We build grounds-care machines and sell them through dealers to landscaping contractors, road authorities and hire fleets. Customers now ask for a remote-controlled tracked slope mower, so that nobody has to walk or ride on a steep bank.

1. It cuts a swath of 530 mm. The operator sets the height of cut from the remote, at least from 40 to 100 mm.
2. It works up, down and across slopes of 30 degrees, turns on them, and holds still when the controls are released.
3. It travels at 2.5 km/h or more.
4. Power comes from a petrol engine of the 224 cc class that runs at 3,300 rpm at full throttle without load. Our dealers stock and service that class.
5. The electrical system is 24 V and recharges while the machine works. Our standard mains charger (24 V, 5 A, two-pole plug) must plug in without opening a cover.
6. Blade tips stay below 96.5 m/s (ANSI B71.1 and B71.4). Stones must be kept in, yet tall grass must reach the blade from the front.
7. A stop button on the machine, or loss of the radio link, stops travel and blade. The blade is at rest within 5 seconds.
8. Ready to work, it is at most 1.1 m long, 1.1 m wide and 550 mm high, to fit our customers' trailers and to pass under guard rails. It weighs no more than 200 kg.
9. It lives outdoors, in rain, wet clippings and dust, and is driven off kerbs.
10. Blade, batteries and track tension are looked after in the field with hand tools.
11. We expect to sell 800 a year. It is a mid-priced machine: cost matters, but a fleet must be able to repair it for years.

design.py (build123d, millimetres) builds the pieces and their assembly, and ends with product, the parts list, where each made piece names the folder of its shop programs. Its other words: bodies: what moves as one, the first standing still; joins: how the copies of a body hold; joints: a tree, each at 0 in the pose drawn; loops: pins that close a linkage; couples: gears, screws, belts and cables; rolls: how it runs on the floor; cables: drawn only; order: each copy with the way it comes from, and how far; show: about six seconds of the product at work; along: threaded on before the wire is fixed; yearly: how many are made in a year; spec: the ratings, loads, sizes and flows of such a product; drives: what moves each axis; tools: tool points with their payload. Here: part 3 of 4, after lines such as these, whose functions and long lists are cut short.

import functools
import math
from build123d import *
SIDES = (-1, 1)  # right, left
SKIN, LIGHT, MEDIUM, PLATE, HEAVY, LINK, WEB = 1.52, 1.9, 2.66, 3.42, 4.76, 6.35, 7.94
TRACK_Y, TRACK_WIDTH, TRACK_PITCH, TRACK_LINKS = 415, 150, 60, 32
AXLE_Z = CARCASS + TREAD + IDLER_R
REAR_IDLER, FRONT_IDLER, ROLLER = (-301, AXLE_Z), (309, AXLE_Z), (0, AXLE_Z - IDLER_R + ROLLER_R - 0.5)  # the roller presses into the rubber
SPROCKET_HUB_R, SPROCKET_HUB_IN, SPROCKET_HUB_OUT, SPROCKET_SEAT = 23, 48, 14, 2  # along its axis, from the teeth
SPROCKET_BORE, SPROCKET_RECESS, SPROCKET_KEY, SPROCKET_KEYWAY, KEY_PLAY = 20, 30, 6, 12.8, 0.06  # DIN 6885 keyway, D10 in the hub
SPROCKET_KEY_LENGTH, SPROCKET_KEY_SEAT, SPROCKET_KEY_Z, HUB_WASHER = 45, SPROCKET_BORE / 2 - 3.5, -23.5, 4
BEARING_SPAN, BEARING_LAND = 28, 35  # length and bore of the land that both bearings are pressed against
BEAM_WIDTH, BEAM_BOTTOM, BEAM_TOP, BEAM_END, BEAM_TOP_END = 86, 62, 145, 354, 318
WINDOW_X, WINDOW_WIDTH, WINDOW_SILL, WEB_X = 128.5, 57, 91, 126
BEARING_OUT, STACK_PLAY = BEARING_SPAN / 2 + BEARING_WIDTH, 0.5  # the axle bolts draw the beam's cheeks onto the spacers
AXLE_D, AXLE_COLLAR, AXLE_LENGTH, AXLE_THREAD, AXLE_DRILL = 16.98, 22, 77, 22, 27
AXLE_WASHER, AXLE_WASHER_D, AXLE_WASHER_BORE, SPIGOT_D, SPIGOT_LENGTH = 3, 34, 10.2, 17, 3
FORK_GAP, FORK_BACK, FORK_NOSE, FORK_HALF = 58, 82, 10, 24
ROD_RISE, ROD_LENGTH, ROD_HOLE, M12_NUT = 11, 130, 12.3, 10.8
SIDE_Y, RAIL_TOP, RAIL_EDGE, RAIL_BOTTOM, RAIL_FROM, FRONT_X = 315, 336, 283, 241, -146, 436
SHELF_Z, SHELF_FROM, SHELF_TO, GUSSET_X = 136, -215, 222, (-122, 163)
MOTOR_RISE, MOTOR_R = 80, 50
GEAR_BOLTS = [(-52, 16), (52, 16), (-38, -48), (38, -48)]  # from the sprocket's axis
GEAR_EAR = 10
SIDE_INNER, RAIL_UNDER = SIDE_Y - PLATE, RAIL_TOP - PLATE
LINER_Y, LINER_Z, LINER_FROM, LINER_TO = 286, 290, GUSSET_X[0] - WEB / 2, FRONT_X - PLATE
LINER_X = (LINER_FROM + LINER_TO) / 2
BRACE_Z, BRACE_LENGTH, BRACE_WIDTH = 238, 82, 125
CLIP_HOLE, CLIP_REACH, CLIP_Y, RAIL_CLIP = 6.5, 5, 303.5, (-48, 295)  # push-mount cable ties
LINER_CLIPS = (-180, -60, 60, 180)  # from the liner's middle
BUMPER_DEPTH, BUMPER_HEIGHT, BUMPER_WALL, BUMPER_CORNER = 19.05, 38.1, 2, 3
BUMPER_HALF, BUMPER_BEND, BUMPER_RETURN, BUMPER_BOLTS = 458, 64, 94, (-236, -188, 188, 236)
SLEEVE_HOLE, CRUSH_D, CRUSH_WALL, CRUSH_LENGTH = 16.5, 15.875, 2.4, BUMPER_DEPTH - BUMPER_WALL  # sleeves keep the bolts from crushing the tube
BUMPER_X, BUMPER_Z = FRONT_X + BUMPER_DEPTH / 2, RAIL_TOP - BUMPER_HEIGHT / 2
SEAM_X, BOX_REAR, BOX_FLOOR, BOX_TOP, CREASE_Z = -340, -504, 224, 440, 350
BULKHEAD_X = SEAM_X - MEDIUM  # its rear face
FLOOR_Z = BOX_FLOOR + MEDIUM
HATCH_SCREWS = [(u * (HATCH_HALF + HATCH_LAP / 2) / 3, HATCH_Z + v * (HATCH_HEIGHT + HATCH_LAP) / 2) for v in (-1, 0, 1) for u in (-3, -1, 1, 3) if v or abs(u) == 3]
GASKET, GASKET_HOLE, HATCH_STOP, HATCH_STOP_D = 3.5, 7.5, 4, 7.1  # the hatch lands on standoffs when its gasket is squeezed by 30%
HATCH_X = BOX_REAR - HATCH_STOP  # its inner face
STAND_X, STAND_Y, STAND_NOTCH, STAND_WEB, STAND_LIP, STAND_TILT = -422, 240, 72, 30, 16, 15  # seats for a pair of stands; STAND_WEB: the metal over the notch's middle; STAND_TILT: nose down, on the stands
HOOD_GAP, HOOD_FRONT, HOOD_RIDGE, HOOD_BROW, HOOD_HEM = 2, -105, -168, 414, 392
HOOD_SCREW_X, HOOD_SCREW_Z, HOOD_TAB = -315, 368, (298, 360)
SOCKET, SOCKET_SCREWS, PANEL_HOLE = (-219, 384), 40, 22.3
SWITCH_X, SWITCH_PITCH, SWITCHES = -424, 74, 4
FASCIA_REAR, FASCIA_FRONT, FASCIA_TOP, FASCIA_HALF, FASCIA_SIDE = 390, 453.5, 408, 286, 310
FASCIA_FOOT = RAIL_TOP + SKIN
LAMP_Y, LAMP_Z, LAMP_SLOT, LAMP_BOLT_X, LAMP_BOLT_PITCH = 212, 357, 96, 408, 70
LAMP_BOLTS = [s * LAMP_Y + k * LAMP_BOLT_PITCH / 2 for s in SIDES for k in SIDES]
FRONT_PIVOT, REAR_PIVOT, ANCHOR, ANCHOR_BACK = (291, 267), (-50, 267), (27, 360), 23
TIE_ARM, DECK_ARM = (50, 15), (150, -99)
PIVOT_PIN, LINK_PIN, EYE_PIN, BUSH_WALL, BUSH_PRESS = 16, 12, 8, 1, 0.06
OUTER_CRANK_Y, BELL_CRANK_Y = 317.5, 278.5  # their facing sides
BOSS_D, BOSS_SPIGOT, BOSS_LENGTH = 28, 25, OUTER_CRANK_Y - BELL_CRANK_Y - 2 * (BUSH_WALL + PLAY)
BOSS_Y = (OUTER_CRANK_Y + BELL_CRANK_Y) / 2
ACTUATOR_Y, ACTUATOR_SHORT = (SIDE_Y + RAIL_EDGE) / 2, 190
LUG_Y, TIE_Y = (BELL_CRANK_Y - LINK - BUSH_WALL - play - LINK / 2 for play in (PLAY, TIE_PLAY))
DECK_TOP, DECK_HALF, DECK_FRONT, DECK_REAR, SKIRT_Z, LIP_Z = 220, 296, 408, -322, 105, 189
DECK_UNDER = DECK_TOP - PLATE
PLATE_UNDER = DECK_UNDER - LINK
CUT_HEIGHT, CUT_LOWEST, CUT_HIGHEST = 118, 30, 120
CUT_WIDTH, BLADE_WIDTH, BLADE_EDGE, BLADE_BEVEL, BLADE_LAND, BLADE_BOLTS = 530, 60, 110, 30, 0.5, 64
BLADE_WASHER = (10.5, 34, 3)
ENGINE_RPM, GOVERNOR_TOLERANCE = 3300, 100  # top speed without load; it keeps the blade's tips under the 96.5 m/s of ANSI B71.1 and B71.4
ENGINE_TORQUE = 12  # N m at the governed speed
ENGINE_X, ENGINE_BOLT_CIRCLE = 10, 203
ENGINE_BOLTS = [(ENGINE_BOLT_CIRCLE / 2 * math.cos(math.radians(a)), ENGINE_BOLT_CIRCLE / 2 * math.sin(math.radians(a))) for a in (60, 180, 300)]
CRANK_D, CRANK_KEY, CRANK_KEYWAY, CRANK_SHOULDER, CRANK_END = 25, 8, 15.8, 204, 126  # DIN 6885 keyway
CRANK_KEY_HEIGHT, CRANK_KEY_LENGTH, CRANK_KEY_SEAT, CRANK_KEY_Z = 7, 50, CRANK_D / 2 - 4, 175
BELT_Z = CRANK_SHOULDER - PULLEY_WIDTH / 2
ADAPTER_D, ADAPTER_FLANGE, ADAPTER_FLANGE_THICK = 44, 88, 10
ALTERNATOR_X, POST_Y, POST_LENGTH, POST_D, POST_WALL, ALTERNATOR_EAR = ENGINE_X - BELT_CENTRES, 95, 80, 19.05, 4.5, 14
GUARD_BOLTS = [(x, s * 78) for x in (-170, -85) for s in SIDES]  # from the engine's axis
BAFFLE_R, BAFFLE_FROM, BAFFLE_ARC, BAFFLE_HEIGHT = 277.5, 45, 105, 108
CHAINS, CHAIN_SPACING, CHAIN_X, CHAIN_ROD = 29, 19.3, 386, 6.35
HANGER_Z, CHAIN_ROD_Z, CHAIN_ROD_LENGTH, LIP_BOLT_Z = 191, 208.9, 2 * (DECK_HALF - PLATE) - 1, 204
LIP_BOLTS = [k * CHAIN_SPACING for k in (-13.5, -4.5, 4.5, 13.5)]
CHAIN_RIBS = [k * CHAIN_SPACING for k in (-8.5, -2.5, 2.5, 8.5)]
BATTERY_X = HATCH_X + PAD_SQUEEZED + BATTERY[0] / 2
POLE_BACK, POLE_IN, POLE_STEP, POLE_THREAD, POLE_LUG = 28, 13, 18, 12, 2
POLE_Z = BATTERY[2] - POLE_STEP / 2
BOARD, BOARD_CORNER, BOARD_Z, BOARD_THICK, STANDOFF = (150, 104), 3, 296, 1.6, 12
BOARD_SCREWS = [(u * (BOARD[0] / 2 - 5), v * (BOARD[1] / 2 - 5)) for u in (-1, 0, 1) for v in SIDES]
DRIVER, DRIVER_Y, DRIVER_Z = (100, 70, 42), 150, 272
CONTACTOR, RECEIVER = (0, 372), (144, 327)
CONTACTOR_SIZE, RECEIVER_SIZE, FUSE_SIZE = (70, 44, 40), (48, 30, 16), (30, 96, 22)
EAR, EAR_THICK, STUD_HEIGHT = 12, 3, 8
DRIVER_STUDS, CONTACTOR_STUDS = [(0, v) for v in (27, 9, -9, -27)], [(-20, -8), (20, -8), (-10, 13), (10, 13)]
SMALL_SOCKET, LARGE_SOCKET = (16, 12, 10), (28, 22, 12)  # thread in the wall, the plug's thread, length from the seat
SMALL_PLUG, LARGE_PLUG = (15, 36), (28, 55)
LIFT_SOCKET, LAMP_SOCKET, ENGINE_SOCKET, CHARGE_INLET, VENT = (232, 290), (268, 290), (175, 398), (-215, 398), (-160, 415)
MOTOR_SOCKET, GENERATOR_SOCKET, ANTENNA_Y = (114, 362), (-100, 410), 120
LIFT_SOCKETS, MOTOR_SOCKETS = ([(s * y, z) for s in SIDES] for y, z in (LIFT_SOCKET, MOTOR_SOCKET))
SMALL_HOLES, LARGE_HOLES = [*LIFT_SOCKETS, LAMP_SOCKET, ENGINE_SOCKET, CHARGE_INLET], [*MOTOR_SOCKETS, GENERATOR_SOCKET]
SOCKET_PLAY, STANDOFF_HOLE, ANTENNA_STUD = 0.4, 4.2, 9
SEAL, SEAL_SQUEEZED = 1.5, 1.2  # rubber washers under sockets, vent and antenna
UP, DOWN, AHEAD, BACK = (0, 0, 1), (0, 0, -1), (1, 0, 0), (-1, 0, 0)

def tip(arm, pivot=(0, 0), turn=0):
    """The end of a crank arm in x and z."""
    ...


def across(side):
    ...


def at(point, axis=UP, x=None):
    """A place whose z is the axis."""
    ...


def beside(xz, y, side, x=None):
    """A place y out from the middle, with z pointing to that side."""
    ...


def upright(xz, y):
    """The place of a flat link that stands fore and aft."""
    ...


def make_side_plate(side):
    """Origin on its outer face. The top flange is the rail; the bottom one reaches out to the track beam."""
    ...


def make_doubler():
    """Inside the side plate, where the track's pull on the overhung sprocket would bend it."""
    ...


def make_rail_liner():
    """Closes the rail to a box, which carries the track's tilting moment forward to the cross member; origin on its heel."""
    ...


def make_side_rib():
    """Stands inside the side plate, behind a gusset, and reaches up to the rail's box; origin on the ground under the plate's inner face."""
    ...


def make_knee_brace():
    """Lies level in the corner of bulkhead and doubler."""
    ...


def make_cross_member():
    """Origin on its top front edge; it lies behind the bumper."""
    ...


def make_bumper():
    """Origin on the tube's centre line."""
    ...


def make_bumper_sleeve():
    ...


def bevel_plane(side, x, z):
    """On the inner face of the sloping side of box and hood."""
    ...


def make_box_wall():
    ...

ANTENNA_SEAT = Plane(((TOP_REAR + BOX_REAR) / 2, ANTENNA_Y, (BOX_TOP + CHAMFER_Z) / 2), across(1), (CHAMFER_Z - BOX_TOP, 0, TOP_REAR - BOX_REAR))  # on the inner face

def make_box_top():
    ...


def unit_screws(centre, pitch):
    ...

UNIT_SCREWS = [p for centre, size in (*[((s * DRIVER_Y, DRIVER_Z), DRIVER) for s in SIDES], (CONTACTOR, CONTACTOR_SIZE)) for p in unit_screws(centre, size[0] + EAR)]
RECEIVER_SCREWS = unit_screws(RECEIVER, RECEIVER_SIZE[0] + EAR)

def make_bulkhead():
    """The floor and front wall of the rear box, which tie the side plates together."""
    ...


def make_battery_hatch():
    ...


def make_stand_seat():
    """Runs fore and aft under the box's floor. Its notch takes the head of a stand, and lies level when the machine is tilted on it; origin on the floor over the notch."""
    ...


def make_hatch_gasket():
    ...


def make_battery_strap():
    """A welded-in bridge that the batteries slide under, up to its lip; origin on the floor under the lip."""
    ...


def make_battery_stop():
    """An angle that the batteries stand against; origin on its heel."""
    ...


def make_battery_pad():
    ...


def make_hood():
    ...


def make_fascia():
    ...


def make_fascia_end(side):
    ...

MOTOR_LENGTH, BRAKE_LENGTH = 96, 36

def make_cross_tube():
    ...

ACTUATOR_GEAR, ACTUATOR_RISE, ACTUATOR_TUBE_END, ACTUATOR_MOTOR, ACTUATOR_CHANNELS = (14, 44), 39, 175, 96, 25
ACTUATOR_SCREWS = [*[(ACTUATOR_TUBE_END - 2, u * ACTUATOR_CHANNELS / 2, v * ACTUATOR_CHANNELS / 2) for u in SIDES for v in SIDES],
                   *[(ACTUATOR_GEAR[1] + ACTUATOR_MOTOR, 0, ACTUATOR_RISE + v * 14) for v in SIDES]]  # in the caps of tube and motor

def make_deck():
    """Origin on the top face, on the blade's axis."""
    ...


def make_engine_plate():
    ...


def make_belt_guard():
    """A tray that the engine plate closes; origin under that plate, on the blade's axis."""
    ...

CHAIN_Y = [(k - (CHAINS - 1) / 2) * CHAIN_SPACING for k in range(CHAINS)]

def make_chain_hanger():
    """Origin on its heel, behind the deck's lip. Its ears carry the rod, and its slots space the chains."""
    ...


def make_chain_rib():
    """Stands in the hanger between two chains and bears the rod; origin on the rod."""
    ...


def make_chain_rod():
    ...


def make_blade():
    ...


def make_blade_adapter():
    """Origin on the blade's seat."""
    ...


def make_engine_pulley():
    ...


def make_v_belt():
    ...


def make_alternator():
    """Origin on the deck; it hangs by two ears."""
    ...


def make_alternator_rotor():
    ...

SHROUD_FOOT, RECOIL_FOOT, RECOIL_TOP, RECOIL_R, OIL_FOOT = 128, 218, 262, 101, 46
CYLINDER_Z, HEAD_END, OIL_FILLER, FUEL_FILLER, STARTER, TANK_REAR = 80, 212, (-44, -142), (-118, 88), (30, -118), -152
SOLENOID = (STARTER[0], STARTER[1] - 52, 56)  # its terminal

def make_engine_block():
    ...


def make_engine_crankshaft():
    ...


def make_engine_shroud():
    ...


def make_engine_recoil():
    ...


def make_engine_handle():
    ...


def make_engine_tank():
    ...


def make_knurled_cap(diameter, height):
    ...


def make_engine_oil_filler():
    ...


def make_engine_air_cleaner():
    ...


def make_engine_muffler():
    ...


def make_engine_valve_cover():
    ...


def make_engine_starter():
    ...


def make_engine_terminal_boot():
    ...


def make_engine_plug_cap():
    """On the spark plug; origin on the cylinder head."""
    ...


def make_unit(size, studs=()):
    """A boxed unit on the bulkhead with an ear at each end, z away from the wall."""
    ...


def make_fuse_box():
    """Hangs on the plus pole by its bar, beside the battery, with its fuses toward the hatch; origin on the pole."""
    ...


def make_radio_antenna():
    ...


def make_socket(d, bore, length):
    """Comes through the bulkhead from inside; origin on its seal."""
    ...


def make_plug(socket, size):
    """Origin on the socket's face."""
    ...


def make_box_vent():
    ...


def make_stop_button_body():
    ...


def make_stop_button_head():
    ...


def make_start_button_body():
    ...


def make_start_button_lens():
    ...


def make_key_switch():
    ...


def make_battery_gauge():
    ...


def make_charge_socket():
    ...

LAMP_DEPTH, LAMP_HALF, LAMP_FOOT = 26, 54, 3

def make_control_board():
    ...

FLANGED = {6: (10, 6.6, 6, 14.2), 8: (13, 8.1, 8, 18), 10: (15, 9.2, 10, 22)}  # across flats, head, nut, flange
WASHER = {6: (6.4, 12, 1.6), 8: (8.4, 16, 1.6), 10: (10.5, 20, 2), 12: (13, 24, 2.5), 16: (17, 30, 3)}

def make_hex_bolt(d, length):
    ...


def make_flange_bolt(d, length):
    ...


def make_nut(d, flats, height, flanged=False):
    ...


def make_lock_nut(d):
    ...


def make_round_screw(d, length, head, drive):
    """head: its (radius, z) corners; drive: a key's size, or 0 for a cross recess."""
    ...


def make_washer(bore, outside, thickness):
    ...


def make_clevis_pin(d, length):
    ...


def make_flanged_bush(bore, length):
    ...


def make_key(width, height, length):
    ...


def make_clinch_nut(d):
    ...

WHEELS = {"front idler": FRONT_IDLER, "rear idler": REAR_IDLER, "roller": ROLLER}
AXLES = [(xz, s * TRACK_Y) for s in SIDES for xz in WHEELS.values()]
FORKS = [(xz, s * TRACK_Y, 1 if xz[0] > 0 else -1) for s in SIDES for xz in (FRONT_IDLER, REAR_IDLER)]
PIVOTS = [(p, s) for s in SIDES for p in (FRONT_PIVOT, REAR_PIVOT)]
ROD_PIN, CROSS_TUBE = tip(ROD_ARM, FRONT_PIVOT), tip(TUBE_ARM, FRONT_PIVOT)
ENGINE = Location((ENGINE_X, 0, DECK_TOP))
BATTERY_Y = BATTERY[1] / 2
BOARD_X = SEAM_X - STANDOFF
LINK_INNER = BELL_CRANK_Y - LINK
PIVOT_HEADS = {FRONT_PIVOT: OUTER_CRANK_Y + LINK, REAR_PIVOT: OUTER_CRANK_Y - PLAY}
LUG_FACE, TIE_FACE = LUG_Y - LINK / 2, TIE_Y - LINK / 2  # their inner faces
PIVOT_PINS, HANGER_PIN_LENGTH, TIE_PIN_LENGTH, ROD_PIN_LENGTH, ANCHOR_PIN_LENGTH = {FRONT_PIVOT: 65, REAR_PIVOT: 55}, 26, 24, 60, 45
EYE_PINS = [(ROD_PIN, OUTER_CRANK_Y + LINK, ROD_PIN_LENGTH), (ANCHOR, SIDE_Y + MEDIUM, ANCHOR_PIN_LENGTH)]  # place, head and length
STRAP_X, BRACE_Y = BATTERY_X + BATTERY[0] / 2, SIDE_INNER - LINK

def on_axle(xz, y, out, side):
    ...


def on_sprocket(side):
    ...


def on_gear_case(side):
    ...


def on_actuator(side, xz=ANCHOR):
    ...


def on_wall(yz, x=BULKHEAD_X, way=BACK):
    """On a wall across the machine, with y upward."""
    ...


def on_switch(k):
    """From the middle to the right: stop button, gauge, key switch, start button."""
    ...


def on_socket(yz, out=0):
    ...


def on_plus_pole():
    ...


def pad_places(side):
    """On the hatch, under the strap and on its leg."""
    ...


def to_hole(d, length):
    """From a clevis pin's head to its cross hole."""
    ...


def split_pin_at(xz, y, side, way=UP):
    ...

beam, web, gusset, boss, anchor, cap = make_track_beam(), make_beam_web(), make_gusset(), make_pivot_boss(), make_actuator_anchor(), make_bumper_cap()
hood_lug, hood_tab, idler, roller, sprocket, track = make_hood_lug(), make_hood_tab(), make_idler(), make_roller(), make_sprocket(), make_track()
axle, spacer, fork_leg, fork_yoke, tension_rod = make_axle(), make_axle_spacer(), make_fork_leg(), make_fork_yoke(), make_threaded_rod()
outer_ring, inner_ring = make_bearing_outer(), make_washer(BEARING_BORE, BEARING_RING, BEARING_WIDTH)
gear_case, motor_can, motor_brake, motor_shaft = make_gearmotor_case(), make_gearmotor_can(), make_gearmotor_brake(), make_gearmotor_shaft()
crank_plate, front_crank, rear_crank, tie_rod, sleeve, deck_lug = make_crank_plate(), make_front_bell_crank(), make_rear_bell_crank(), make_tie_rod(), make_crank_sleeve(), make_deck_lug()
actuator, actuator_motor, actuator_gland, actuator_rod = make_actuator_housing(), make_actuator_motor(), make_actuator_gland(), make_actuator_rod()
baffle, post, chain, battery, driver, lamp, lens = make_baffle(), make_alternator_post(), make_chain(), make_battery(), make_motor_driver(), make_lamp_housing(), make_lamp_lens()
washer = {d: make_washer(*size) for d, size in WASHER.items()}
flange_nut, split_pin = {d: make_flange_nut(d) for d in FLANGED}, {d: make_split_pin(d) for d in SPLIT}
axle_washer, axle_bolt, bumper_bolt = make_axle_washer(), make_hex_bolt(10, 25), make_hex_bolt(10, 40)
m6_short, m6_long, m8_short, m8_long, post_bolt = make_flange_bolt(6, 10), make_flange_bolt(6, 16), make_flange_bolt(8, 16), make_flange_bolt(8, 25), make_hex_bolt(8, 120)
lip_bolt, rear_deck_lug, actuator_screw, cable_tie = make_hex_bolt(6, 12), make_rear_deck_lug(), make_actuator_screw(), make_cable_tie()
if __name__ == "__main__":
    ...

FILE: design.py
    m12_nut, m4_nut, panel_nut, clinch_nut = make_nut(12, 18, M12_NUT), make_lock_nut(4), make_nut(22, 25, 3), make_clinch_nut(5)
    lip_nut, bumper_sleeve, battery_pad, stand_seat = make_clinch_nut(6), make_bumper_sleeve(), make_battery_pad(), make_stand_seat()
    doubler, liner, side_rib, brace, chain_rib, gear_bolt = make_doubler(), make_rail_liner(), make_side_rib(), make_knee_brace(), make_chain_rib(), make_flange_bolt(8, 30)
    m5_short, m5_screw = (make_round_screw(5, length, [(4.75, 0), (4.75, 0.4), (4.3, 1.1), (1.9, 2.75)], 3) for length in (8, 10))
    m4_screw, m3_screw = make_round_screw(4, 12, [(4, 0), (4, 1.4), (2.45, 3.1)], 0), make_round_screw(3, 6, [(2.8, 0), (2.8, 1.1), (1.6, 2.4)], 0)
    m8_cap_screw, hub_washer = make_round_screw(8, 20, [(6.5, 0), (6.5, 7.2), (5.8, 8)], 6), make_washer(8.4, 28, HUB_WASHER)
    pivot_bush, link_bush, sprocket_key = make_flanged_bush(PIVOT_PIN, 12), make_flanged_bush(LINK_PIN, 7), make_key(SPROCKET_KEY, SPROCKET_KEY, SPROCKET_KEY_LENGTH)
    front_pin, rear_pin = (make_clevis_pin(PIVOT_PIN, length) for length in PIVOT_PINS.values())
    hanger_pin, tie_pin = make_clevis_pin(LINK_PIN, HANGER_PIN_LENGTH), make_clevis_pin(LINK_PIN, TIE_PIN_LENGTH)
    rod_pin, anchor_pin = make_clevis_pin(EYE_PIN, ROD_PIN_LENGTH), make_clevis_pin(EYE_PIN, ANCHOR_PIN_LENGTH)
    small_socket, small_plug, small_nut = make_socket(*SMALL_SOCKET), make_plug(SMALL_SOCKET, SMALL_PLUG), make_nut(SMALL_SOCKET[0], 19, 3)
    large_socket, large_plug, large_nut = make_socket(*LARGE_SOCKET), make_plug(LARGE_SOCKET, LARGE_PLUG), make_nut(LARGE_SOCKET[0], 32, 4)
    small_seal, large_seal = (make_washer(d, 1.25 * d, SEAL) for d, _, _ in (SMALL_SOCKET, LARGE_SOCKET))
    standoff, hatch_stop = make_washer(3, STANDOFF_HOLE, STANDOFF), make_washer(5, HATCH_STOP_D, HATCH_STOP)
    assembly = Compound(children=[
        Location((0, -SIDE_Y, 0)) * make_side_plate(-1),  # Right side plate-1
        Location((0, SIDE_Y, 0)) * make_side_plate(1),  # Left side plate-1
        *[upright((0, 0), s * (SIDE_INNER - LINK / 2)) * doubler for s in SIDES],  # Doubler
        *[Location((LINER_X, s * LINER_Y, LINER_Z), (0, 0, 90 - 90 * s)) * liner for s in SIDES],  # Rail liner
        *[at((x, s * SIDE_INNER, 0), (s, 0, 0), across(s)) * side_rib for s in SIDES for x in GUSSET_X],  # Side rib
        *[at((SEAM_X, s * BRACE_Y, BRACE_Z), (0, 0, -s)) * brace for s in SIDES],  # Knee brace
        *[Location((0, s * TRACK_Y, 0), (0, 0, 90 + 90 * s)) * beam for s in SIDES],  # Track beam
        *[on_wall((y, AXLE_Z + ROD_RISE), way * WEB_X, AHEAD) * web for _, y, way in FORKS],  # Beam web
        *[at((x, s * SIDE_Y, SHELF_Z), (s, 0, 0), across(s)) * gusset for s in SIDES for x in GUSSET_X],  # Gusset
        Location((FRONT_X, 0, RAIL_TOP)) * make_cross_member(),  # Cross member-1
        *[beside(p, BOSS_Y, s) * boss for p, s in PIVOTS],  # Pivot boss
        *[Location((ANCHOR[0], s * ACTUATOR_Y, ANCHOR[1])) * anchor for s in SIDES],  # Actuator anchor
        Location() * make_bulkhead(),  # Bulkhead-1
        Location() * make_box_wall(),  # Rear box wall-1
        Location() * make_box_top(),  # Rear box top-1
        on_wall((0, 0), HATCH_X) * make_battery_hatch(),  # Battery hatch-1
        on_wall((0, 0), HATCH_X, AHEAD) * make_hatch_gasket(),  # Hatch gasket-1
        *[place * battery_pad for s in SIDES for place in pad_places(s)],  # Battery pad
        Location((STRAP_X, 0, FLOOR_Z)) * make_battery_stop(),  # Battery stop-1
        Location((STRAP_X, 0, FLOOR_Z)) * make_battery_strap(),  # Battery strap-1
        *[upright((STAND_X, BOX_FLOOR), s * STAND_Y) * stand_seat for s in SIDES],  # Stand seat
        Location() * make_hood(),  # Hood-1
        *[Location(bevel_plane(s, HOOD_SCREW_X, HOOD_SCREW_Z)) * hood_lug for s in SIDES],  # Hood lug
        *[on_wall((s * HOOD_TAB[0], HOOD_TAB[1]), HOOD_FRONT + SKIN, AHEAD) * hood_tab for s in SIDES],  # Hood tab
        Location() * make_fascia(),  # Fascia-1
        Location() * make_fascia_end(-1),  # Right fascia end-1
        Location() * make_fascia_end(1),  # Left fascia end-1
        Location((BUMPER_X, 0, BUMPER_Z)) * make_bumper(),  # Bumper-1
        *[on_wall((s * BUMPER_HALF, BUMPER_Z), BUMPER_X - BUMPER_RETURN) * cap for s in SIDES],  # Bumper cap
        *[on_wall((y, BUMPER_Z), FRONT_X + CRUSH_LENGTH / 2) * bumper_sleeve for y in BUMPER_BOLTS],  # Bumper sleeve
        *[Location((0, s * TRACK_Y, 0)) * track for s in SIDES],  # Track
        *[on_sprocket(s) * sprocket for s in SIDES],  # Sprocket
        *[on_axle(xz, y, 0, 1) * idler for xz, y, _ in FORKS],  # Idler
        *[on_axle(ROLLER, s * TRACK_Y, 0, 1) * roller for s in SIDES],  # Roller
        *[on_axle(xz, y, 0, 1) * axle for xz, y in AXLES],  # Axle
        *[on_axle(xz, y, BEARING_OUT, k) * spacer for xz, y in AXLES for k in SIDES],  # Axle spacer
        *[on_axle(xz, y, BEARING_SPAN / 2, k) * outer_ring for xz, y in AXLES for k in SIDES],  # Bearing outer ring
        *[on_axle(xz, y, BEARING_SPAN / 2, k) * inner_ring for xz, y in AXLES for k in SIDES],  # Bearing inner ring
        *[on_axle(xz, y, BEAM_WIDTH / 2, k) * axle_washer for xz, y in AXLES for k in SIDES],  # Axle washer
        *[on_axle(xz, y, BEAM_WIDTH / 2 + AXLE_WASHER, k) * axle_bolt for xz, y in AXLES for k in SIDES],  # Axle bolt with thread lock
        *[at((xz[0], y + k * (FORK_GAP + HEAVY) / 2, xz[1]), across(-way), (way, 0, 0)) * fork_leg for xz, y, way in FORKS for k in SIDES],  # Fork leg
        *[on_wall((y, AXLE_Z + ROD_RISE), xz[0] - way * FORK_BACK, (way, 0, 0)) * fork_yoke for xz, y, way in FORKS],  # Fork yoke
        *[at((xz[0] - way * FORK_BACK, y, xz[1] + ROD_RISE), (way, 0, 0)) * tension_rod for xz, y, way in FORKS],  # Tension rod
        *[at((way * (WEB_X + k * WEB / 2), y, AXLE_Z + ROD_RISE), (way * k, 0, 0)) * m12_nut for _, y, way in FORKS for k in SIDES],  # Tension nut
        *[on_gear_case(s) * gear_case for s in SIDES],  # Gearmotor case
        *[on_gear_case(s) * Pos(0, MOTOR_RISE, -6) * motor_can for s in SIDES],  # Gearmotor can
        *[on_gear_case(s) * Pos(0, MOTOR_RISE, -6 - MOTOR_LENGTH) * motor_brake for s in SIDES],  # Gearmotor brake
        *[on_sprocket(s) * motor_shaft for s in SIDES],  # Gearmotor shaft
        *[on_gear_case(s) * Pos(*bolt, GEAR_EAR) * gear_bolt for s in SIDES for bolt in GEAR_BOLTS],  # Gearmotor bolt
        *[on_gear_case(s) * at((*bolt, -PLATE - LINK), DOWN) * flange_nut[8] for s in SIDES for bolt in GEAR_BOLTS],  # Gearmotor nut
        *[on_sprocket(s) * at((SPROCKET_KEY_SEAT, 0, SPROCKET_KEY_Z), AHEAD, UP) * sprocket_key for s in SIDES],  # Sprocket key
        *[on_sprocket(s) * Pos(0, 0, SPROCKET_SEAT) * hub_washer for s in SIDES],  # Sprocket washer
        *[on_sprocket(s) * Pos(0, 0, SPROCKET_SEAT + HUB_WASHER) * m8_cap_screw for s in SIDES],  # Sprocket screw with thread lock
        *[upright(FRONT_PIVOT, s * (OUTER_CRANK_Y + LINK / 2)) * crank_plate for s in SIDES],  # Crank plate
        *[upright(FRONT_PIVOT, s * (BELL_CRANK_Y - LINK / 2)) * front_crank for s in SIDES],  # Front bell crank
        *[upright(REAR_PIVOT, s * (BELL_CRANK_Y - LINK / 2)) * rear_crank for s in SIDES],  # Rear bell crank
        upright(CROSS_TUBE, 0) * make_cross_tube(),  # Cross tube-1
        *[upright(CROSS_TUBE, s * BOSS_Y) * sleeve for s in SIDES],  # Crank sleeve
        *[upright(tip(TIE_ARM, REAR_PIVOT), s * TIE_Y) * tie_rod for s in SIDES],  # Tie rod
        *[on_axle(p, s * BOSS_Y, BOSS_LENGTH / 2, k) * pivot_bush for p, s in PIVOTS for k in SIDES],  # Pivot bush
        *[on_axle(tip(DECK_ARM, p), s * LINK_INNER, 0, -s) * link_bush for p, s in PIVOTS],  # Hanger bush
        *[on_axle(tip(TIE_ARM, p), s * LINK_INNER, 0, -s) * link_bush for p, s in PIVOTS],  # Tie rod bush
        *[beside(FRONT_PIVOT, PIVOT_HEADS[FRONT_PIVOT], s) * front_pin for s in SIDES],  # Front pivot pin
        *[beside(REAR_PIVOT, PIVOT_HEADS[REAR_PIVOT], s) * rear_pin for s in SIDES],  # Rear pivot pin
        *[on_axle(p, s * LINK_INNER, 0, -s) * washer[16] for p, s in PIVOTS],  # Pivot washer
        *[split_pin_at(p, PIVOT_HEADS[p] - to_hole(PIVOT_PIN, PIVOT_PINS[p]), s, BACK) * split_pin[PIVOT_PIN] for p, s in PIVOTS],  # Pivot split pin
        *[on_axle(tip(DECK_ARM, p), s * LUG_FACE, 0, -s) * hanger_pin for p, s in PIVOTS],  # Hanger pin
        *[beside(tip(DECK_ARM, p), BELL_CRANK_Y, s) * washer[12] for p, s in PIVOTS],  # Hanger washer
        *[split_pin_at(tip(DECK_ARM, p), LUG_FACE + to_hole(LINK_PIN, HANGER_PIN_LENGTH), s, BACK) * split_pin[LINK_PIN] for p, s in PIVOTS],  # Hanger split pin
        *[beside(tip(TIE_ARM, p), BELL_CRANK_Y, s) * tie_pin for p, s in PIVOTS],  # Tie rod pin
        *[on_axle(tip(TIE_ARM, p), s * TIE_FACE, 0, -s) * washer[12] for p, s in PIVOTS],  # Tie rod washer
        *[split_pin_at(tip(TIE_ARM, p), BELL_CRANK_Y - to_hole(LINK_PIN, TIE_PIN_LENGTH), s, BACK) * split_pin[LINK_PIN] for p, s in PIVOTS],  # Tie rod split pin
        *[on_actuator(s) * actuator for s in SIDES],  # Actuator housing
        *[on_actuator(s) * at((ACTUATOR_GEAR[1], 0, ACTUATOR_RISE), AHEAD) * actuator_motor for s in SIDES],  # Actuator motor
        *[on_actuator(s) * at((ACTUATOR_GEAR[0], 0, ACTUATOR_RISE + 8), BACK) * actuator_gland for s in SIDES],  # Actuator gland
        *[on_actuator(s) * at(place, AHEAD) * actuator_screw for s in SIDES for place in ACTUATOR_SCREWS],  # Actuator screw
        *[on_actuator(s, ROD_PIN) * actuator_rod for s in SIDES],  # Actuator rod
        *[beside(ROD_PIN, OUTER_CRANK_Y + LINK, s, UP) * rod_pin for s in SIDES],  # Rod pin
        *[beside(ANCHOR, SIDE_Y + MEDIUM, s, UP) * anchor_pin for s in SIDES],  # Anchor pin
        *[on_axle(xz, s * y, 0, -s) * washer[8] for s in SIDES for xz, y in ((ROD_PIN, LINK_INNER), (ANCHOR, RAIL_EDGE - MEDIUM))],  # Eye washer
        *[split_pin_at(xz, head - to_hole(EYE_PIN, length), s) * split_pin[EYE_PIN] for s in SIDES for xz, head, length in EYE_PINS],  # Eye split pin
        ENGINE * make_deck(),  # Deck-1
        Location((ENGINE_X, 0, PLATE_UNDER)) * make_engine_plate(),  # Engine plate-1
        *[upright(tip(DECK_ARM, FRONT_PIVOT), s * LUG_Y) * deck_lug for s in SIDES],  # Deck lug
        *[upright(tip(DECK_ARM, REAR_PIVOT), s * LUG_Y) * rear_deck_lug for s in SIDES],  # Rear deck lug
        *[Location((ENGINE_X, 0, DECK_UNDER), (0, 0, turn)) * baffle for turn in (-BAFFLE_FROM - BAFFLE_ARC, BAFFLE_FROM)],  # Baffle
        Location((ENGINE_X, 0, PLATE_UNDER)) * make_belt_guard(),  # Belt guard-1
        Location((DECK_FRONT - PLATE, 0, HANGER_Z)) * make_chain_hanger(),  # Chain hanger-1
        *[upright((CHAIN_X, CHAIN_ROD_Z), y) * chain_rib for y in CHAIN_RIBS],  # Chain rib
        upright((CHAIN_X, CHAIN_ROD_Z), 0) * make_chain_rod(),  # Chain rod-1
        *[Location((CHAIN_X, y, CHAIN_ROD_Z + CHAIN_ROD / 2)) * chain for y in CHAIN_Y],  # Chain
        *[on_wall((y, LIP_BOLT_Z), DECK_FRONT, AHEAD) * washer[6] for y in LIP_BOLTS],  # Lip washer
        *[on_wall((y, LIP_BOLT_Z), DECK_FRONT + WASHER[6][2], AHEAD) * lip_bolt for y in LIP_BOLTS],  # Lip bolt with thread lock
        *[on_wall((y, LIP_BOLT_Z), DECK_FRONT - PLATE - LIGHT) * lip_nut for y in LIP_BOLTS],  # Lip clinch nut
        *[at((ENGINE_X + x, y, PLATE_UNDER - LIGHT), DOWN) * m6_short for x, y in GUARD_BOLTS],  # Guard bolt with thread lock
        ENGINE * make_engine_block(),  # Engine block-1
        ENGINE * make_engine_crankshaft(),  # Engine crankshaft-1
        ENGINE * make_engine_shroud(),  # Engine shroud-1
        ENGINE * Pos(0, 0, RECOIL_FOOT) * make_engine_recoil(),  # Engine recoil starter-1
        ENGINE * Pos(0, 0, RECOIL_FOOT) * make_engine_handle(),  # Engine starter grip-1
        ENGINE * make_engine_tank(),  # Engine tank-1
        ENGINE * Pos(*FUEL_FILLER, 222) * make_knurled_cap(60, 20),  # Engine fuel cap-1
        ENGINE * Pos(*OIL_FILLER, OIL_FOOT) * make_engine_oil_filler(),  # Engine oil filler-1
        ENGINE * make_engine_air_cleaner(),  # Engine air cleaner-1
        ENGINE * make_engine_muffler(),  # Engine muffler-1
        ENGINE * make_engine_valve_cover(),  # Engine valve cover-1
        ENGINE * make_engine_starter(),  # Engine starter motor-1
        ENGINE * at(SOLENOID, across(-1)) * make_engine_terminal_boot(),  # Engine terminal boot-1
        ENGINE * on_wall((-44, CYLINDER_Z + 20), HEAD_END, AHEAD) * make_engine_plug_cap(),  # Engine plug cap-1
        *[at((ENGINE_X + x, y, PLATE_UNDER), DOWN) * m8_long for x, y in ENGINE_BOLTS],  # Engine bolt with thread lock
        Location((ENGINE_X, 0, BELT_Z)) * make_engine_pulley(),  # Engine pulley-1
        at((ENGINE_X + CRANK_KEY_SEAT, 0, CRANK_KEY_Z), AHEAD, UP) * make_key(CRANK_KEY, CRANK_KEY_HEIGHT, CRANK_KEY_LENGTH),  # Crankshaft key-1
        Location((ENGINE_X, 0, CUT_HEIGHT + HEAVY)) * make_blade_adapter(),  # Blade adapter-1
        Location((ENGINE_X, 0, CUT_HEIGHT), (0, 0, 90)) * make_blade(),  # Blade-1
        at((ENGINE_X, 0, CUT_HEIGHT), DOWN) * make_washer(*BLADE_WASHER),  # Blade washer-1
        at((ENGINE_X, 0, CUT_HEIGHT - BLADE_WASHER[2]), DOWN) * make_hex_bolt(10, 35),  # Blade bolt with thread lock-1
        *[at((ENGINE_X, s * BLADE_BOLTS / 2, CUT_HEIGHT), DOWN) * m8_short for s in SIDES],  # Blade drive bolt with thread lock
        Location((ENGINE_X, 0, BELT_Z)) * make_v_belt(),  # V-belt-1
        Location((ALTERNATOR_X, 0, DECK_TOP)) * make_alternator(),  # Alternator-1
        Location((ALTERNATOR_X, 0, DECK_TOP)) * make_alternator_rotor(),  # Alternator rotor-1
        *[Location((ALTERNATOR_X, s * POST_Y, DECK_TOP + POST_LENGTH / 2)) * post for s in SIDES],  # Alternator post
        *[Location((ALTERNATOR_X, s * POST_Y, DECK_TOP + POST_LENGTH + ALTERNATOR_EAR)) * washer[8] for s in SIDES],  # Alternator washer
        *[Location((ALTERNATOR_X, s * POST_Y, DECK_TOP + POST_LENGTH + ALTERNATOR_EAR + WASHER[8][2])) * post_bolt for s in SIDES],  # Alternator bolt
        *[at((ALTERNATOR_X, s * POST_Y, PLATE_UNDER), DOWN) * flange_nut[8] for s in SIDES],  # Alternator nut
        *[on_wall((y, BUMPER_Z), FRONT_X + BUMPER_DEPTH, AHEAD) * washer[10] for y in BUMPER_BOLTS],  # Bumper washer
        *[on_wall((y, BUMPER_Z), FRONT_X + BUMPER_DEPTH + WASHER[10][2], AHEAD) * bumper_bolt for y in BUMPER_BOLTS],  # Bumper bolt
        *[on_wall((y, BUMPER_Z), FRONT_X - PLATE) * flange_nut[10] for y in BUMPER_BOLTS],  # Bumper nut
        *[Location((FASCIA_FRONT, s * LAMP_Y, LAMP_Z)) * lamp for s in SIDES],  # Lamp housing
        *[Location((FASCIA_FRONT, s * LAMP_Y, LAMP_Z)) * lens for s in SIDES],  # Lamp lens
        *[at((LAMP_BOLT_X, y, RAIL_TOP - PLATE), DOWN) * m6_long for y in LAMP_BOLTS],  # Fascia bolt
        *[Location((LAMP_BOLT_X, y, FASCIA_FOOT + LAMP_FOOT)) * flange_nut[6] for y in LAMP_BOLTS],  # Fascia nut
        *[Location(bevel_plane(s, HOOD_SCREW_X, HOOD_SCREW_Z).offset(SKIN)) * m6_short for s in SIDES],  # Hood bolt with thread lock
        *[on_wall((s * HOOD_TAB[0], HOOD_TAB[1]), HOOD_FRONT) * clinch_nut for s in SIDES],  # Hood clinch nut
        *[on_wall((s * HOOD_TAB[0], HOOD_TAB[1]), HOOD_FRONT + SKIN + PLATE, AHEAD) * m5_screw for s in SIDES],  # Hood screw with thread lock
        *[on_wall(yz, BOX_REAR) * hatch_stop for yz in HATCH_SCREWS],  # Hatch standoff
        *[on_wall(yz, HATCH_X - LIGHT) * m5_short for yz in HATCH_SCREWS],  # Hatch screw with thread lock
        *[Location((BATTERY_X, s * BATTERY_Y, FLOOR_Z)) * battery for s in SIDES],  # Battery
        *[on_wall((s * DRIVER_Y, DRIVER_Z)) * driver for s in SIDES],  # Motor driver
        on_wall(CONTACTOR) * make_unit(CONTACTOR_SIZE, CONTACTOR_STUDS),  # Contactor-1
        on_plus_pole() * make_fuse_box(),  # Fuse box-1
        on_plus_pole() * Pos(0, 0, POLE_LUG) * m5_screw,  # Terminal screw-1
        on_wall(RECEIVER) * make_unit(RECEIVER_SIZE),  # Radio receiver-1
        Location(ANTENNA_SEAT.offset(SKIN + SEAL_SQUEEZED)) * make_radio_antenna(),  # Radio antenna-1
        Location(ANTENNA_SEAT.offset(SKIN + SEAL_SQUEEZED).reverse()) * small_seal,  # Antenna seal-1
        Location(ANTENNA_SEAT.reverse()) * small_nut,  # Antenna nut-1
        *[on_wall(yz, BULKHEAD_X - EAR_THICK) * m5_screw for yz in UNIT_SCREWS],  # Unit screw with thread lock
        *[on_wall(yz, BULKHEAD_X - EAR_THICK) * m5_screw for yz in RECEIVER_SCREWS],  # Receiver screw with nylon patch
        *[on_wall(yz, SEAM_X, AHEAD) * clinch_nut for yz in UNIT_SCREWS + RECEIVER_SCREWS],  # Unit clinch nut
        on_wall((0, BOARD_Z), BOARD_X) * make_control_board(),  # Control board-1
        *[on_wall((u, BOARD_Z + v), SEAM_X) * standoff for u, v in BOARD_SCREWS],  # Board standoff
        *[on_wall((u, BOARD_Z + v), BOARD_X - BOARD_THICK) * m3_screw for u, v in BOARD_SCREWS],  # Board screw with thread lock

        *[on_socket(yz) * small_socket for yz in LIFT_SOCKETS],  # Lift socket
        *[on_socket(yz, SMALL_SOCKET[2]) * small_plug for yz in LIFT_SOCKETS],  # Lift plug
        *[on_socket(yz) * small_socket for yz in (LAMP_SOCKET, ENGINE_SOCKET)],  # Loom socket
        *[on_socket(yz, SMALL_SOCKET[2]) * small_plug for yz in (LAMP_SOCKET, ENGINE_SOCKET)],  # Loom plug
        on_socket(CHARGE_INLET) * small_socket,  # Charge lead socket-1
        on_socket(CHARGE_INLET, SMALL_SOCKET[2]) * small_plug,  # Charge lead plug-1
        *[on_socket(yz) * large_socket for yz in MOTOR_SOCKETS],  # Motor socket
        *[on_socket(yz, LARGE_SOCKET[2]) * large_plug for yz in MOTOR_SOCKETS],  # Motor plug
        on_socket(GENERATOR_SOCKET) * large_socket,  # Generator socket-1
        on_socket(GENERATOR_SOCKET, LARGE_SOCKET[2]) * large_plug,  # Generator plug-1
        on_wall(VENT, SEAM_X + SEAL_SQUEEZED, AHEAD) * make_box_vent(),  # Box vent-1
        on_wall(VENT, SEAM_X + SEAL_SQUEEZED) * small_seal,  # Vent seal-1
        on_wall(VENT) * small_nut,  # Vent nut-1
        *[on_socket(yz) * small_seal for yz in SMALL_HOLES],  # Small socket seal
        *[on_socket(yz) * large_seal for yz in LARGE_HOLES],  # Large socket seal
        *[on_wall(yz, SEAM_X, AHEAD) * small_nut for yz in SMALL_HOLES],  # Small socket nut
        *[on_wall(yz, SEAM_X, AHEAD) * large_nut for yz in LARGE_HOLES],  # Large socket nut
        *[Location((RAIL_CLIP[0], s * RAIL_CLIP[1], RAIL_TOP)) * cable_tie for s in SIDES],  # Rail tie
        *[at((LINER_X + x, CLIP_Y, LINER_Z), DOWN) * cable_tie for x in LINER_CLIPS],  # Liner tie
        on_switch(0) * make_stop_button_body(),  # Emergency stop button-1
        on_switch(0) * make_stop_button_head(),  # Emergency stop head-1
        on_switch(1) * make_battery_gauge(),  # Battery gauge-1
        on_switch(2) * make_key_switch(),  # Key switch-1
        on_switch(3) * make_start_button_body(),  # Start button-1
        on_switch(3) * make_start_button_lens(),  # Start button lens-1
        *[on_switch(k) * at((0, 0, -SKIN), DOWN) * panel_nut for k in range(SWITCHES)],  # Panel nut
        on_wall(SOCKET, HOOD_FRONT + SKIN, AHEAD) * make_charge_socket(),  # Charge socket-1
        *[on_wall(yz, HOOD_FRONT + SKIN + 3, AHEAD) * m4_screw for yz in unit_screws(SOCKET, SOCKET_SCREWS)],  # Socket screw
        *[on_wall(yz, HOOD_FRONT) * m4_nut for yz in unit_screws(SOCKET, SOCKET_SCREWS)],  # Socket nut
    ])


# ---------------------------------------------------------------- the product
STEEL, SHEET_STEEL, BAR_STEEL = "mild steel S235", "steel DC01", "free-cutting steel 11SMnPb30"
GREY, BLACK, ZINC = "#45474b paint", "#17181a paint", "zinc steel"
HANDS = {"right": -1, "left": 1}
PITCHES = {5: 0.8, 6: 1, 8: 1.25, 10: 1.5, 12: 1, 16: 1.5, 22: 1, 28: 1.5}  # from 12 on, the fine threads of electric parts


def copies(name, *numbers):
    return [f"{name}-{k}" for k in numbers]


def every(name, count):
    return copies(name, *range(1, count + 1))


def made(material, finish, *names, **more):
    return {name: {"folder": name.lower().replace(" ", "_"), "material": material, "finish": finish, **more} for name in names}


def bought(what, *names, **more):
    return {name: {"bought": what, **more} for name in names}


def unit(what, parts, threads=()):
    """The parts of one bought unit, each with its material, finish and grams."""
    return {name: {"bought": what, "material": material, "finish": finish, "grams": grams, **({"threads": threads[name]} if name in threads else {})}
            for name, (material, finish, grams) in parts.items()}


def thread(d, start, end, xy=(0, 0), male=False):
    return {"male": male, "d": d, "pitch": PITCHES[d], "from": [*xy, start], "to": [*xy, end]}


def flange_bolts(d, length, *names):
    return bought(f"hex flange bolt M{d} x {length}, class 8.8, zinc plated, DIN 6921", *names, material="steel", finish=ZINC, threads=[thread(d, 0, -length, male=True)])


def flange_nuts(d, *names):
    return bought(f"serrated flange nut M{d}, class 8, zinc plated, DIN 6923", *names, material="steel", finish=ZINC, threads=[thread(d, 0, FLANGED[d][2])])


def plated(what, *names, **more):
    return bought(what, *names, material="steel", finish=ZINC, **more)


def wall_unit(name, what, grams, finish="black plastic", material="PA6"):
    return bought(what, name, material=material, finish=finish, grams=grams)


def connector(what, name, size, grams):
    """A sealed socket for the bulkhead, and the keyed plug that screws into it."""
    d, bore, length = size
    return {**bought(f"panel socket, rear mount, IP67, {what}", f"{name} socket", material="brass", finish="nickel", grams=grams, threads=[thread(d, 0, length, male=True), thread(bore, length, 1)]),
            **bought(f"cable plug, straight, IP67, {what}", f"{name} plug", material="PA6", finish="black plastic", grams=grams, threads=[thread(bore, 0, 1.5 - length, male=True)])}


def panel_unit(what, parts):
    return unit(what, parts, threads={next(iter(parts)): [thread(22, 0, -12, male=True)]})


ALLOY = "aluminium A380"
PIECES = {
    **made(STEEL, GREY, "Right side plate", "Left side plate", "Track beam", "Beam web", "Gusset", "Cross member", "Pivot boss", "Actuator anchor", "Bulkhead", "Hood tab", "Bumper", "Bumper cap",
           "Crank plate", "Front bell crank", "Rear bell crank", "Cross tube", "Crank sleeve", "Tie rod", "Deck", "Deck lug", "Rear deck lug", "Baffle",
           "Doubler", "Rail liner", "Side rib", "Knee brace", "Chain rib", "Battery strap", "Stand seat"),
    **made(SHEET_STEEL, GREY, "Rear box wall", "Rear box top", "Battery hatch", "Battery stop", "Hood", "Fascia", "Right fascia end", "Left fascia end", "Belt guard", "Chain hanger"),
    **made(STEEL, GREY, "Hood lug", threads=[thread(6, 0, -LINK)]),
    **made(STEEL, GREY, "Engine plate", threads=[thread(6, 0, LINK, xy) for xy in GUARD_BOLTS]),
    **made(STEEL, BLACK, "Fork leg", "Fork yoke"),
    **made("steel C45", ZINC, "Chain rod"),
    **made(STEEL, ZINC, "Alternator post", "Bumper sleeve"),
    **made(BAR_STEEL, ZINC, "Axle", threads=[thread(10, s * AXLE_LENGTH / 2, s * (AXLE_LENGTH / 2 - AXLE_THREAD)) for s in SIDES]),
    **made(BAR_STEEL, ZINC, "Engine pulley", "Axle spacer", "Axle washer"),
    **made("steel C45", ZINC, "Blade adapter", threads=[thread(8, 0, ADAPTER_FLANGE_THICK, (0, s * BLADE_BOLTS / 2)) for s in SIDES]),
    **made("alloy steel 42CrMo4", BLACK, "Blade"),
    **made("cast iron", BLACK, "Idler", "Roller"),
    **made("ductile iron", "#2e3033 paint", "Sprocket"),
    **made("foam", "black foam", "Battery pad", "Hatch gasket"),
    **made("FR4", "green", "Control board"),
    **bought("rubber track 150 x 60 x 32, with steel cores and cords", "Track", material="rubber", finish="#2f3032 rubber", grams=10000),
    **unit("brushless gear motor 24 V 500 W 3000 rpm, 40:1, 58 N m at the output, Hall encoder, spring brake 4 N m with 24 V 14 W coil",
           {"Gearmotor case": (ALLOY, "#9a9892 paint", 1800), "Gearmotor can": ("steel", BLACK, 3500), "Gearmotor brake": (ALLOY, "aluminium", 900), "Gearmotor shaft": ("steel", "steel", 290)},
           threads={"Gearmotor shaft": [thread(8, SPROCKET_SEAT - 1, SPROCKET_SEAT - 23)]}),
    **unit("linear actuator 24 V 40 W, 1500 N, 6 mm/s, stroke 100, self-locking lead screw, limit switches set at 199 and 284 between the eyes, potentiometer, suppressed motor",
           {"Actuator housing": ("aluminium 6063-T6", BLACK, 520), "Actuator motor": ("steel", BLACK, 420), "Actuator gland": ("PA6", "black plastic", 5), "Actuator screw": ("steel", ZINC, 0.5),
            "Actuator rod": ("stainless steel 304", "chrome", 220)}),
    **unit(f"four-stroke petrol engine 224 cc, 4.5 kW class, {ENGINE_TORQUE} N m, governor set and sealed at {ENGINE_RPM} rpm (+/-{GOVERNOR_TOLERANCE}) without load, "
           "vertical shaft, 24 V electric and recoil start, 24 V throttle control up to the governor's stop, 1 litre tank, "
           "spring-applied flywheel brake 6 N m with ignition switch and 24 V release coil",
           {"Engine block": (ALLOY, "aluminium", 9700), "Engine crankshaft": ("steel", "steel", 910), "Engine shroud": ("PP", "black plastic", 600), "Engine recoil starter": ("steel", "#2a2c30 paint", 650),
            "Engine starter grip": ("PP", "black plastic", 30), "Engine tank": ("HDPE", "black plastic", 450), "Engine fuel cap": ("PA6", "black plastic", 40), "Engine oil filler": ("PA6", "black plastic", 60),
            "Engine air cleaner": ("PP", "black plastic", 350), "Engine muffler": ("steel", "blackened steel", 1000), "Engine valve cover": ("steel", ZINC, 120), "Engine starter motor": ("steel", BLACK, 1100),
            "Engine terminal boot": ("PVC", "#c8201c plastic", 5), "Engine plug cap": ("PA6", "black plastic", 20)},
           threads={"Engine block": [thread(8, 0, 22, xy) for xy in ENGINE_BOLTS], "Engine crankshaft": [thread(10, CRANK_END - DECK_TOP, CRANK_END - DECK_TOP + 32)]}),
    **unit("self-exciting alternator 28 V 45 A with regulator and 75 mm pulley", {"Alternator": (ALLOY, "aluminium", 3100), "Alternator rotor": ("steel", ZINC, 930)}),
    **bought("cogged V-belt AX 13 x 8, inside length 686", "V-belt", material="rubber CR", finish="black rubber"),
    **bought("sealed lead-acid AGM starter battery 12 V 20 Ah, for alternator charging", "Battery", material="ABS", finish="black plastic", grams=6000,
             threads=[{**thread(5, 0, 0), "from": [-POLE_BACK, s * (BATTERY_Y - POLE_IN), POLE_Z], "to": [POLE_THREAD - POLE_BACK, s * (BATTERY_Y - POLE_IN), POLE_Z]} for s in SIDES]),
    **wall_unit("Motor driver", "brushless motor driver 24 V 35 A, 60 A peak, with isolated inputs and brake relay", 380, "aluminium", "aluminium 6063-T6"),
    **wall_unit("Contactor", "DC contactor 150 A, coil 24 V 5 W", 260),
    **wall_unit("Fuse box", "battery-top fuse box 32 V with one bolt-down fuse 100 A and two blade fuses 10 A", 110),
    **wall_unit("Radio receiver", "radio receiver 2.4 GHz 5 V, 8 channels with failsafe, with coaxial antenna socket", 30, material="ABS"),
    **bought("puck antenna 2.4 GHz, IP67, M16 stud, with coaxial lead", "Radio antenna", material="ABS", finish="black plastic", grams=20, threads=[thread(16, 0, -ANTENNA_STUD, male=True)]),
    **connector("M12 A-coded, 5 poles 60 V 4 A", "Lift", SMALL_SOCKET, 15), **connector("M12 B-coded, 5 poles 60 V 4 A", "Loom", SMALL_SOCKET, 15),
    **connector("M12 T-coded, 2 poles 60 V 12 A", "Charge lead", SMALL_SOCKET, 15),
    **connector("size 28, 3 poles 60 A and 8 signal poles", "Motor", LARGE_SOCKET, 60), **connector("size 28, 2 poles 100 A", "Generator", LARGE_SOCKET, 60),
    **bought("membrane vent M16 x 1.5, IP67", "Box vent", material="PA6", finish="black plastic", threads=[thread(16, 0, -SMALL_SOCKET[2], male=True)]),
    **bought("panel nut M16 x 1.5", "Small socket nut", "Antenna nut", "Vent nut", material="brass", finish="nickel", threads=[thread(16, 0, 3)]),
    **bought("panel nut M28 x 1.5", "Large socket nut", material="brass", finish="nickel", threads=[thread(28, 0, 4)]),
    **bought("sealing washer 16 x 20 x 1.5", "Small socket seal", "Antenna seal", "Vent seal", material="rubber EPDM", finish="black rubber"),
    **bought("sealing washer 28 x 35 x 1.5", "Large socket seal", material="rubber EPDM", finish="black rubber"),
    **bought("push-mount cable tie 4.8, for a 6.5 mm hole", "Rail tie", "Liner tie", material="PA6", finish="black plastic", flexible=True),
    **panel_unit("emergency stop button 22 mm, 24 V 10 A, normally closed, latching", {"Emergency stop button": ("PA6", "black plastic", 35), "Emergency stop head": ("PA6", "#c8201c plastic", 8)}),
    **panel_unit("push button 22 mm, 24 V 5 A, normally open", {"Start button": ("stainless steel 304", "chrome", 30), "Start button lens": ("PC", "#c8201c plastic", 3)}),
    **panel_unit("key switch 22 mm, 24 V 15 A, with dust cap", {"Key switch": ("PA6", "black plastic", 60)}),
    **panel_unit("battery gauge 22 mm, 24 V", {"Battery gauge": ("ABS", "black plastic", 20)}),
    **bought("panel nut M22 x 1", "Panel nut", material="PA6", finish="black plastic", threads=[thread(22, 0, 3)]),
    **bought("charging socket 24 V 10 A, two poles, with flap", "Charge socket", material="PA6", finish="black plastic", grams=30),
    **unit("LED work lamp 24 V 9 W", {"Lamp housing": (ALLOY, BLACK, 150), "Lamp lens": ("PC", "clear", 12)}),
    **bought("ball bearing 6203-2RS, 17 x 40 x 12", "Bearing outer ring", "Bearing inner ring", material="bearing steel 100Cr6", finish="steel"),
    **bought("flanged composite bush 16 x 18 x 12, flange 24", "Pivot bush", material="steel", finish="bronze"),
    **bought("flanged composite bush 12 x 14 x 7, flange 20", "Hanger bush", "Tie rod bush", material="steel", finish="bronze"),
    **bought("parallel key DIN6885 A 6 x 6 x 45", "Sprocket key", material="steel C45", finish="steel"),
    **bought("parallel key DIN6885 A 8 x 7 x 50", "Crankshaft key", material="steel C45", finish="steel"),
    **plated("clevis pin ISO2341 B 16 x 65, 4 mm cross hole, zinc-plated", "Front pivot pin"),
    **plated("clevis pin ISO2341 B 16 x 55, 4 mm cross hole, zinc-plated", "Rear pivot pin"),
    **plated("clevis pin ISO2341 B 12 x 26, 3.2 mm cross hole, zinc-plated", "Hanger pin"),
    **plated("clevis pin ISO2341 B 12 x 24, 3.2 mm cross hole, zinc-plated", "Tie rod pin"),
    **plated("clevis pin ISO2341 B 8 x 60, 2 mm cross hole, zinc-plated", "Rod pin"),
    **plated("clevis pin ISO2341 B 8 x 45, 2 mm cross hole, zinc-plated", "Anchor pin"),
    **plated("opened split pin ISO1234 4 x 25, in 16 mm pin, zinc-plated steel", "Pivot split pin", set=True),
    **plated("opened split pin ISO1234 3.2 x 20, in 12 mm pin, zinc-plated steel", "Hanger split pin", "Tie rod split pin", set=True),
    **plated("opened split pin ISO1234 2 x 16, in 8 mm pin, zinc-plated steel", "Eye split pin", set=True),
    **plated("link chain DIN5685-C 4 x 32, 4 links, zinc-plated", "Chain"),
    **plated("large washer 10.5 x 34 x 3, zinc plated", "Blade washer"),
    **bought("shaft end washer 8.4 x 28 x 4, black zinc plated", "Sprocket washer", material="steel", finish="blackened steel"),
    **flange_bolts(6, 10, "Guard bolt with thread lock", "Hood bolt with thread lock"), **flange_bolts(6, 16, "Fascia bolt"),
    **flange_bolts(8, 16, "Blade drive bolt with thread lock"), **flange_bolts(8, 25, "Engine bolt with thread lock"), **flange_bolts(8, 30, "Gearmotor bolt"),
    **flange_nuts(6, "Fascia nut"), **flange_nuts(8, "Gearmotor nut", "Alternator nut"), **flange_nuts(10, "Bumper nut"),
    **bought("ISO4017 M6x12", "Lip bolt with thread lock"), **bought("ISO4017 M8x120", "Alternator bolt"), **bought("ISO4017 M10x25", "Axle bolt with thread lock"),
    **bought("ISO4017 M10x35", "Blade bolt with thread lock"), **bought("ISO4017 M10x40", "Bumper bolt"),
    **bought("ISO4762 M8x20", "Sprocket screw with thread lock", finish="blackened steel"),
    **bought("ISO7380 M5x10", "Hood screw with thread lock", "Unit screw with thread lock", "Receiver screw with nylon patch", "Terminal screw"),
    **bought("ISO7380 M5x8", "Hatch screw with thread lock"),
    **bought("ISO7045 M4x12", "Socket screw"), **bought("ISO7045 M3x6", "Board screw with thread lock"), **bought("ISO10511 M4", "Socket nut"),
    **bought("ISO4032 M12", "Tension nut"),
    **bought("ISO7089 M6", "Lip washer"), **bought("ISO7089 M8", "Eye washer", "Alternator washer"), **bought("ISO7089 M10", "Bumper washer"),
    **bought("ISO7089 M12", "Hanger washer", "Tie rod washer"), **bought("ISO7089 M16", "Pivot washer"),
    **bought("CLINCH M5", "Hood clinch nut", "Unit clinch nut"), **bought("STANDOFF M5x4", "Hatch standoff"),
    **bought("CLINCH M6", "Lip clinch nut"), **bought("STANDOFF M3x12", "Board standoff"),
    **bought("ROD M12x130", "Tension rod", finish="blackened steel"),
}

# What moves as one
SIDE_PLATES, FASCIA_ENDS = ["Right side plate-1", "Left side plate-1"], ["Right fascia end-1", "Left fascia end-1"]
ENGINE_PARTS = [f"{name}-1" for name in PIECES if PIECES[name].get("bought") == PIECES["Engine block"]["bought"]]
GEARMOTOR_PARTS, ACTUATOR_PARTS = ["Gearmotor case", "Gearmotor can", "Gearmotor brake", "Gearmotor shaft"], ["Actuator housing", "Actuator motor", "Actuator gland"]
UNIT_NUTS, HATCH_STOPS = every("Unit clinch nut", len(UNIT_SCREWS + RECEIVER_SCREWS)), every("Hatch standoff", len(HATCH_SCREWS))
HATCH_PADS, STRAP_PADS = copies("Battery pad", 1, 4), copies("Battery pad", 2, 3, 5, 6)
WHEEL_NAMES = [f"{hand} {wheel}" for hand in HANDS for wheel in WHEELS]
WHEEL_COPIES = ["Idler-1", "Idler-2", "Roller-1", "Idler-3", "Idler-4", "Roller-2"]
BLADE_PARTS = ["Engine crankshaft-1", "Engine pulley-1", "Crankshaft key-1", "Blade adapter-1", "Blade-1", "Blade washer-1", "Blade bolt with thread lock-1", *every("Blade drive bolt with thread lock", 2)]


def one_each(names, *numbers):
    return [copy for name in names for copy in copies(name, *numbers)]


def actuator_parts(n):
    """All of one actuator but its rod."""
    count = len(ACTUATOR_SCREWS)
    return one_each(ACTUATOR_PARTS, n) + every("Actuator screw", n * count)[-count:]


BODIES = {
    "chassis": SIDE_PLATES,
    "lift crank": ["Cross tube-1", *one_each(["Crank plate", "Front bell crank", "Crank sleeve", "Front pivot pin", "Rod pin"], 1, 2),
                   *one_each(["Hanger bush", "Tie rod bush", "Pivot washer", "Pivot split pin", "Eye washer", "Eye split pin"], 1, 3)],
    "deck": [*one_each(["Deck", "Engine plate", "Belt guard", "Chain hanger", "Chain rod", "V-belt", "Alternator"], 1), *every("Chain", CHAINS),
             *[part for part in ENGINE_PARTS if part not in BLADE_PARTS], *every("Engine bolt with thread lock", 3),
             *one_each(["Hanger pin", "Hanger washer", "Hanger split pin"], 1, 3),
             *one_each(["Deck lug", "Rear deck lug", "Baffle", "Alternator post", "Alternator washer", "Alternator bolt", "Alternator nut"], 1, 2),
             *one_each(["Lip washer", "Lip bolt with thread lock", "Lip clinch nut", "Guard bolt with thread lock", "Chain rib"], 1, 2, 3, 4)],
    "blade": BLADE_PARTS,
    "alternator rotor": ["Alternator rotor-1"],
    **{name: [wheel, *copies("Bearing outer ring", 2 * k + 1, 2 * k + 2)] for k, (name, wheel) in enumerate(zip(WHEEL_NAMES, WHEEL_COPIES))},
}
for n, hand in enumerate(HANDS, 1):
    BODIES[f"{hand} sprocket"] = one_each(["Sprocket", "Gearmotor shaft", "Sprocket key", "Sprocket washer", "Sprocket screw with thread lock"], n)
    BODIES[f"{hand} rear crank"] = one_each(["Rear bell crank", "Rear pivot pin"], n) + one_each(["Hanger bush", "Tie rod bush", "Pivot washer", "Pivot split pin",
                                                                                                  "Hanger pin", "Hanger washer", "Hanger split pin"], 2 * n)
    BODIES[f"{hand} tie rod"] = [f"Tie rod-{n}", *one_each(["Tie rod pin", "Tie rod washer", "Tie rod split pin"], 2 * n - 1, 2 * n)]
    BODIES[f"{hand} actuator"] = actuator_parts(n)
    BODIES[f"{hand} actuator rod"] = [f"Actuator rod-{n}"]

# All welds are MIG, made in jigs before the powder coat; those under bumper and fascia are chamfered and dressed flush
JOINS = [["Rear box wall-1", "Bulkhead-1", "weld"], ["Rear box top-1", "Rear box wall-1", "weld"], ["Rear box top-1", "Bulkhead-1", "weld"], ["Battery stop-1", "Bulkhead-1", "weld"],
         ["Battery strap-1", "Bulkhead-1", "weld"], ["Engine plate-1", "Deck-1", "weld"],
         *[[foam, "Battery hatch-1", "glue"] for foam in ["Hatch gasket-1", *HATCH_PADS]], *[[pad, "Battery strap-1", "glue"] for pad in STRAP_PADS],
         *[[tie, "Rail liner-2", "snap"] for tie in every("Liner tie", len(LINER_CLIPS))],
         *[[rib, "Chain hanger-1", "weld"] for rib in every("Chain rib", len(CHAIN_RIBS))],
         *[[nut, "Bulkhead-1", "press"] for nut in UNIT_NUTS],
         *[[nut, "Chain hanger-1", "press"] for nut in every("Lip clinch nut", len(LIP_BOLTS))],
         *[[standoff, "Bulkhead-1", "press"] for standoff in every("Board standoff", len(BOARD_SCREWS))],
         *[[stop, "Rear box wall-1", "press"] for stop in HATCH_STOPS],
         *[[f"Bearing outer ring-{2 * k + j}", wheel, "press"] for k, wheel in enumerate(WHEEL_COPIES) for j in (1, 2)]]
for n, plate in enumerate(SIDE_PLATES, 1):
    JOINS += [[piece, plate, "weld"] for piece in ["Bulkhead-1", "Cross member-1", *one_each(["Doubler", "Rail liner", "Track beam", "Actuator anchor", "Hood tab"], n),
                                                  *one_each(["Gusset", "Side rib", "Pivot boss"], 2 * n - 1, 2 * n)]]
    JOINS += [[f"{a}-{n}", b, "weld"] for a, b in (("Hood lug", "Bulkhead-1"), ("Bumper cap", "Bumper-1"), ("Baffle", "Deck-1"), ("Crank plate", "Cross tube-1"), ("Front bell crank", "Cross tube-1"),
                                                   ("Crank sleeve", f"Front bell crank-{n}"), ("Deck lug", "Deck-1"), ("Rear deck lug", "Deck-1"), ("Rail liner", "Cross member-1"),
                                                   ("Doubler", "Bulkhead-1"), ("Stand seat", "Bulkhead-1"), ("Knee brace", "Bulkhead-1"), ("Knee brace", f"Doubler-{n}"))]
    JOINS += [[FASCIA_ENDS[n - 1], "Fascia-1", "weld"], [f"Hood clinch nut-{n}", "Hood-1", "press"], [f"Rail tie-{n}", plate, "snap"]]
    for k, crank in ((2 * n - 1, f"Front bell crank-{n}"), (2 * n, f"Rear bell crank-{n}")):
        JOINS += [[f"Beam web-{k}", f"Track beam-{n}", "weld"], [f"Gusset-{k}", f"Track beam-{n}", "weld"], [f"Side rib-{k}", f"Rail liner-{n}", "weld"],
                  *[[piece, f"Fork yoke-{k}", "weld"] for piece in [f"Tension rod-{k}", *copies("Fork leg", 2 * k - 1, 2 * k)]],
                  [f"Hanger bush-{k}", crank, "press"], [f"Tie rod bush-{k}", crank, "press"], *[[bush, f"Pivot boss-{k}", "press"] for bush in copies("Pivot bush", 2 * k - 1, 2 * k)]]


def crank_turn(cut_height):
    return -math.degrees(math.acos(math.cos(math.radians(DECK_ARM[1])) + (cut_height - CUT_HEIGHT) / DECK_ARM[0])) - DECK_ARM[1]
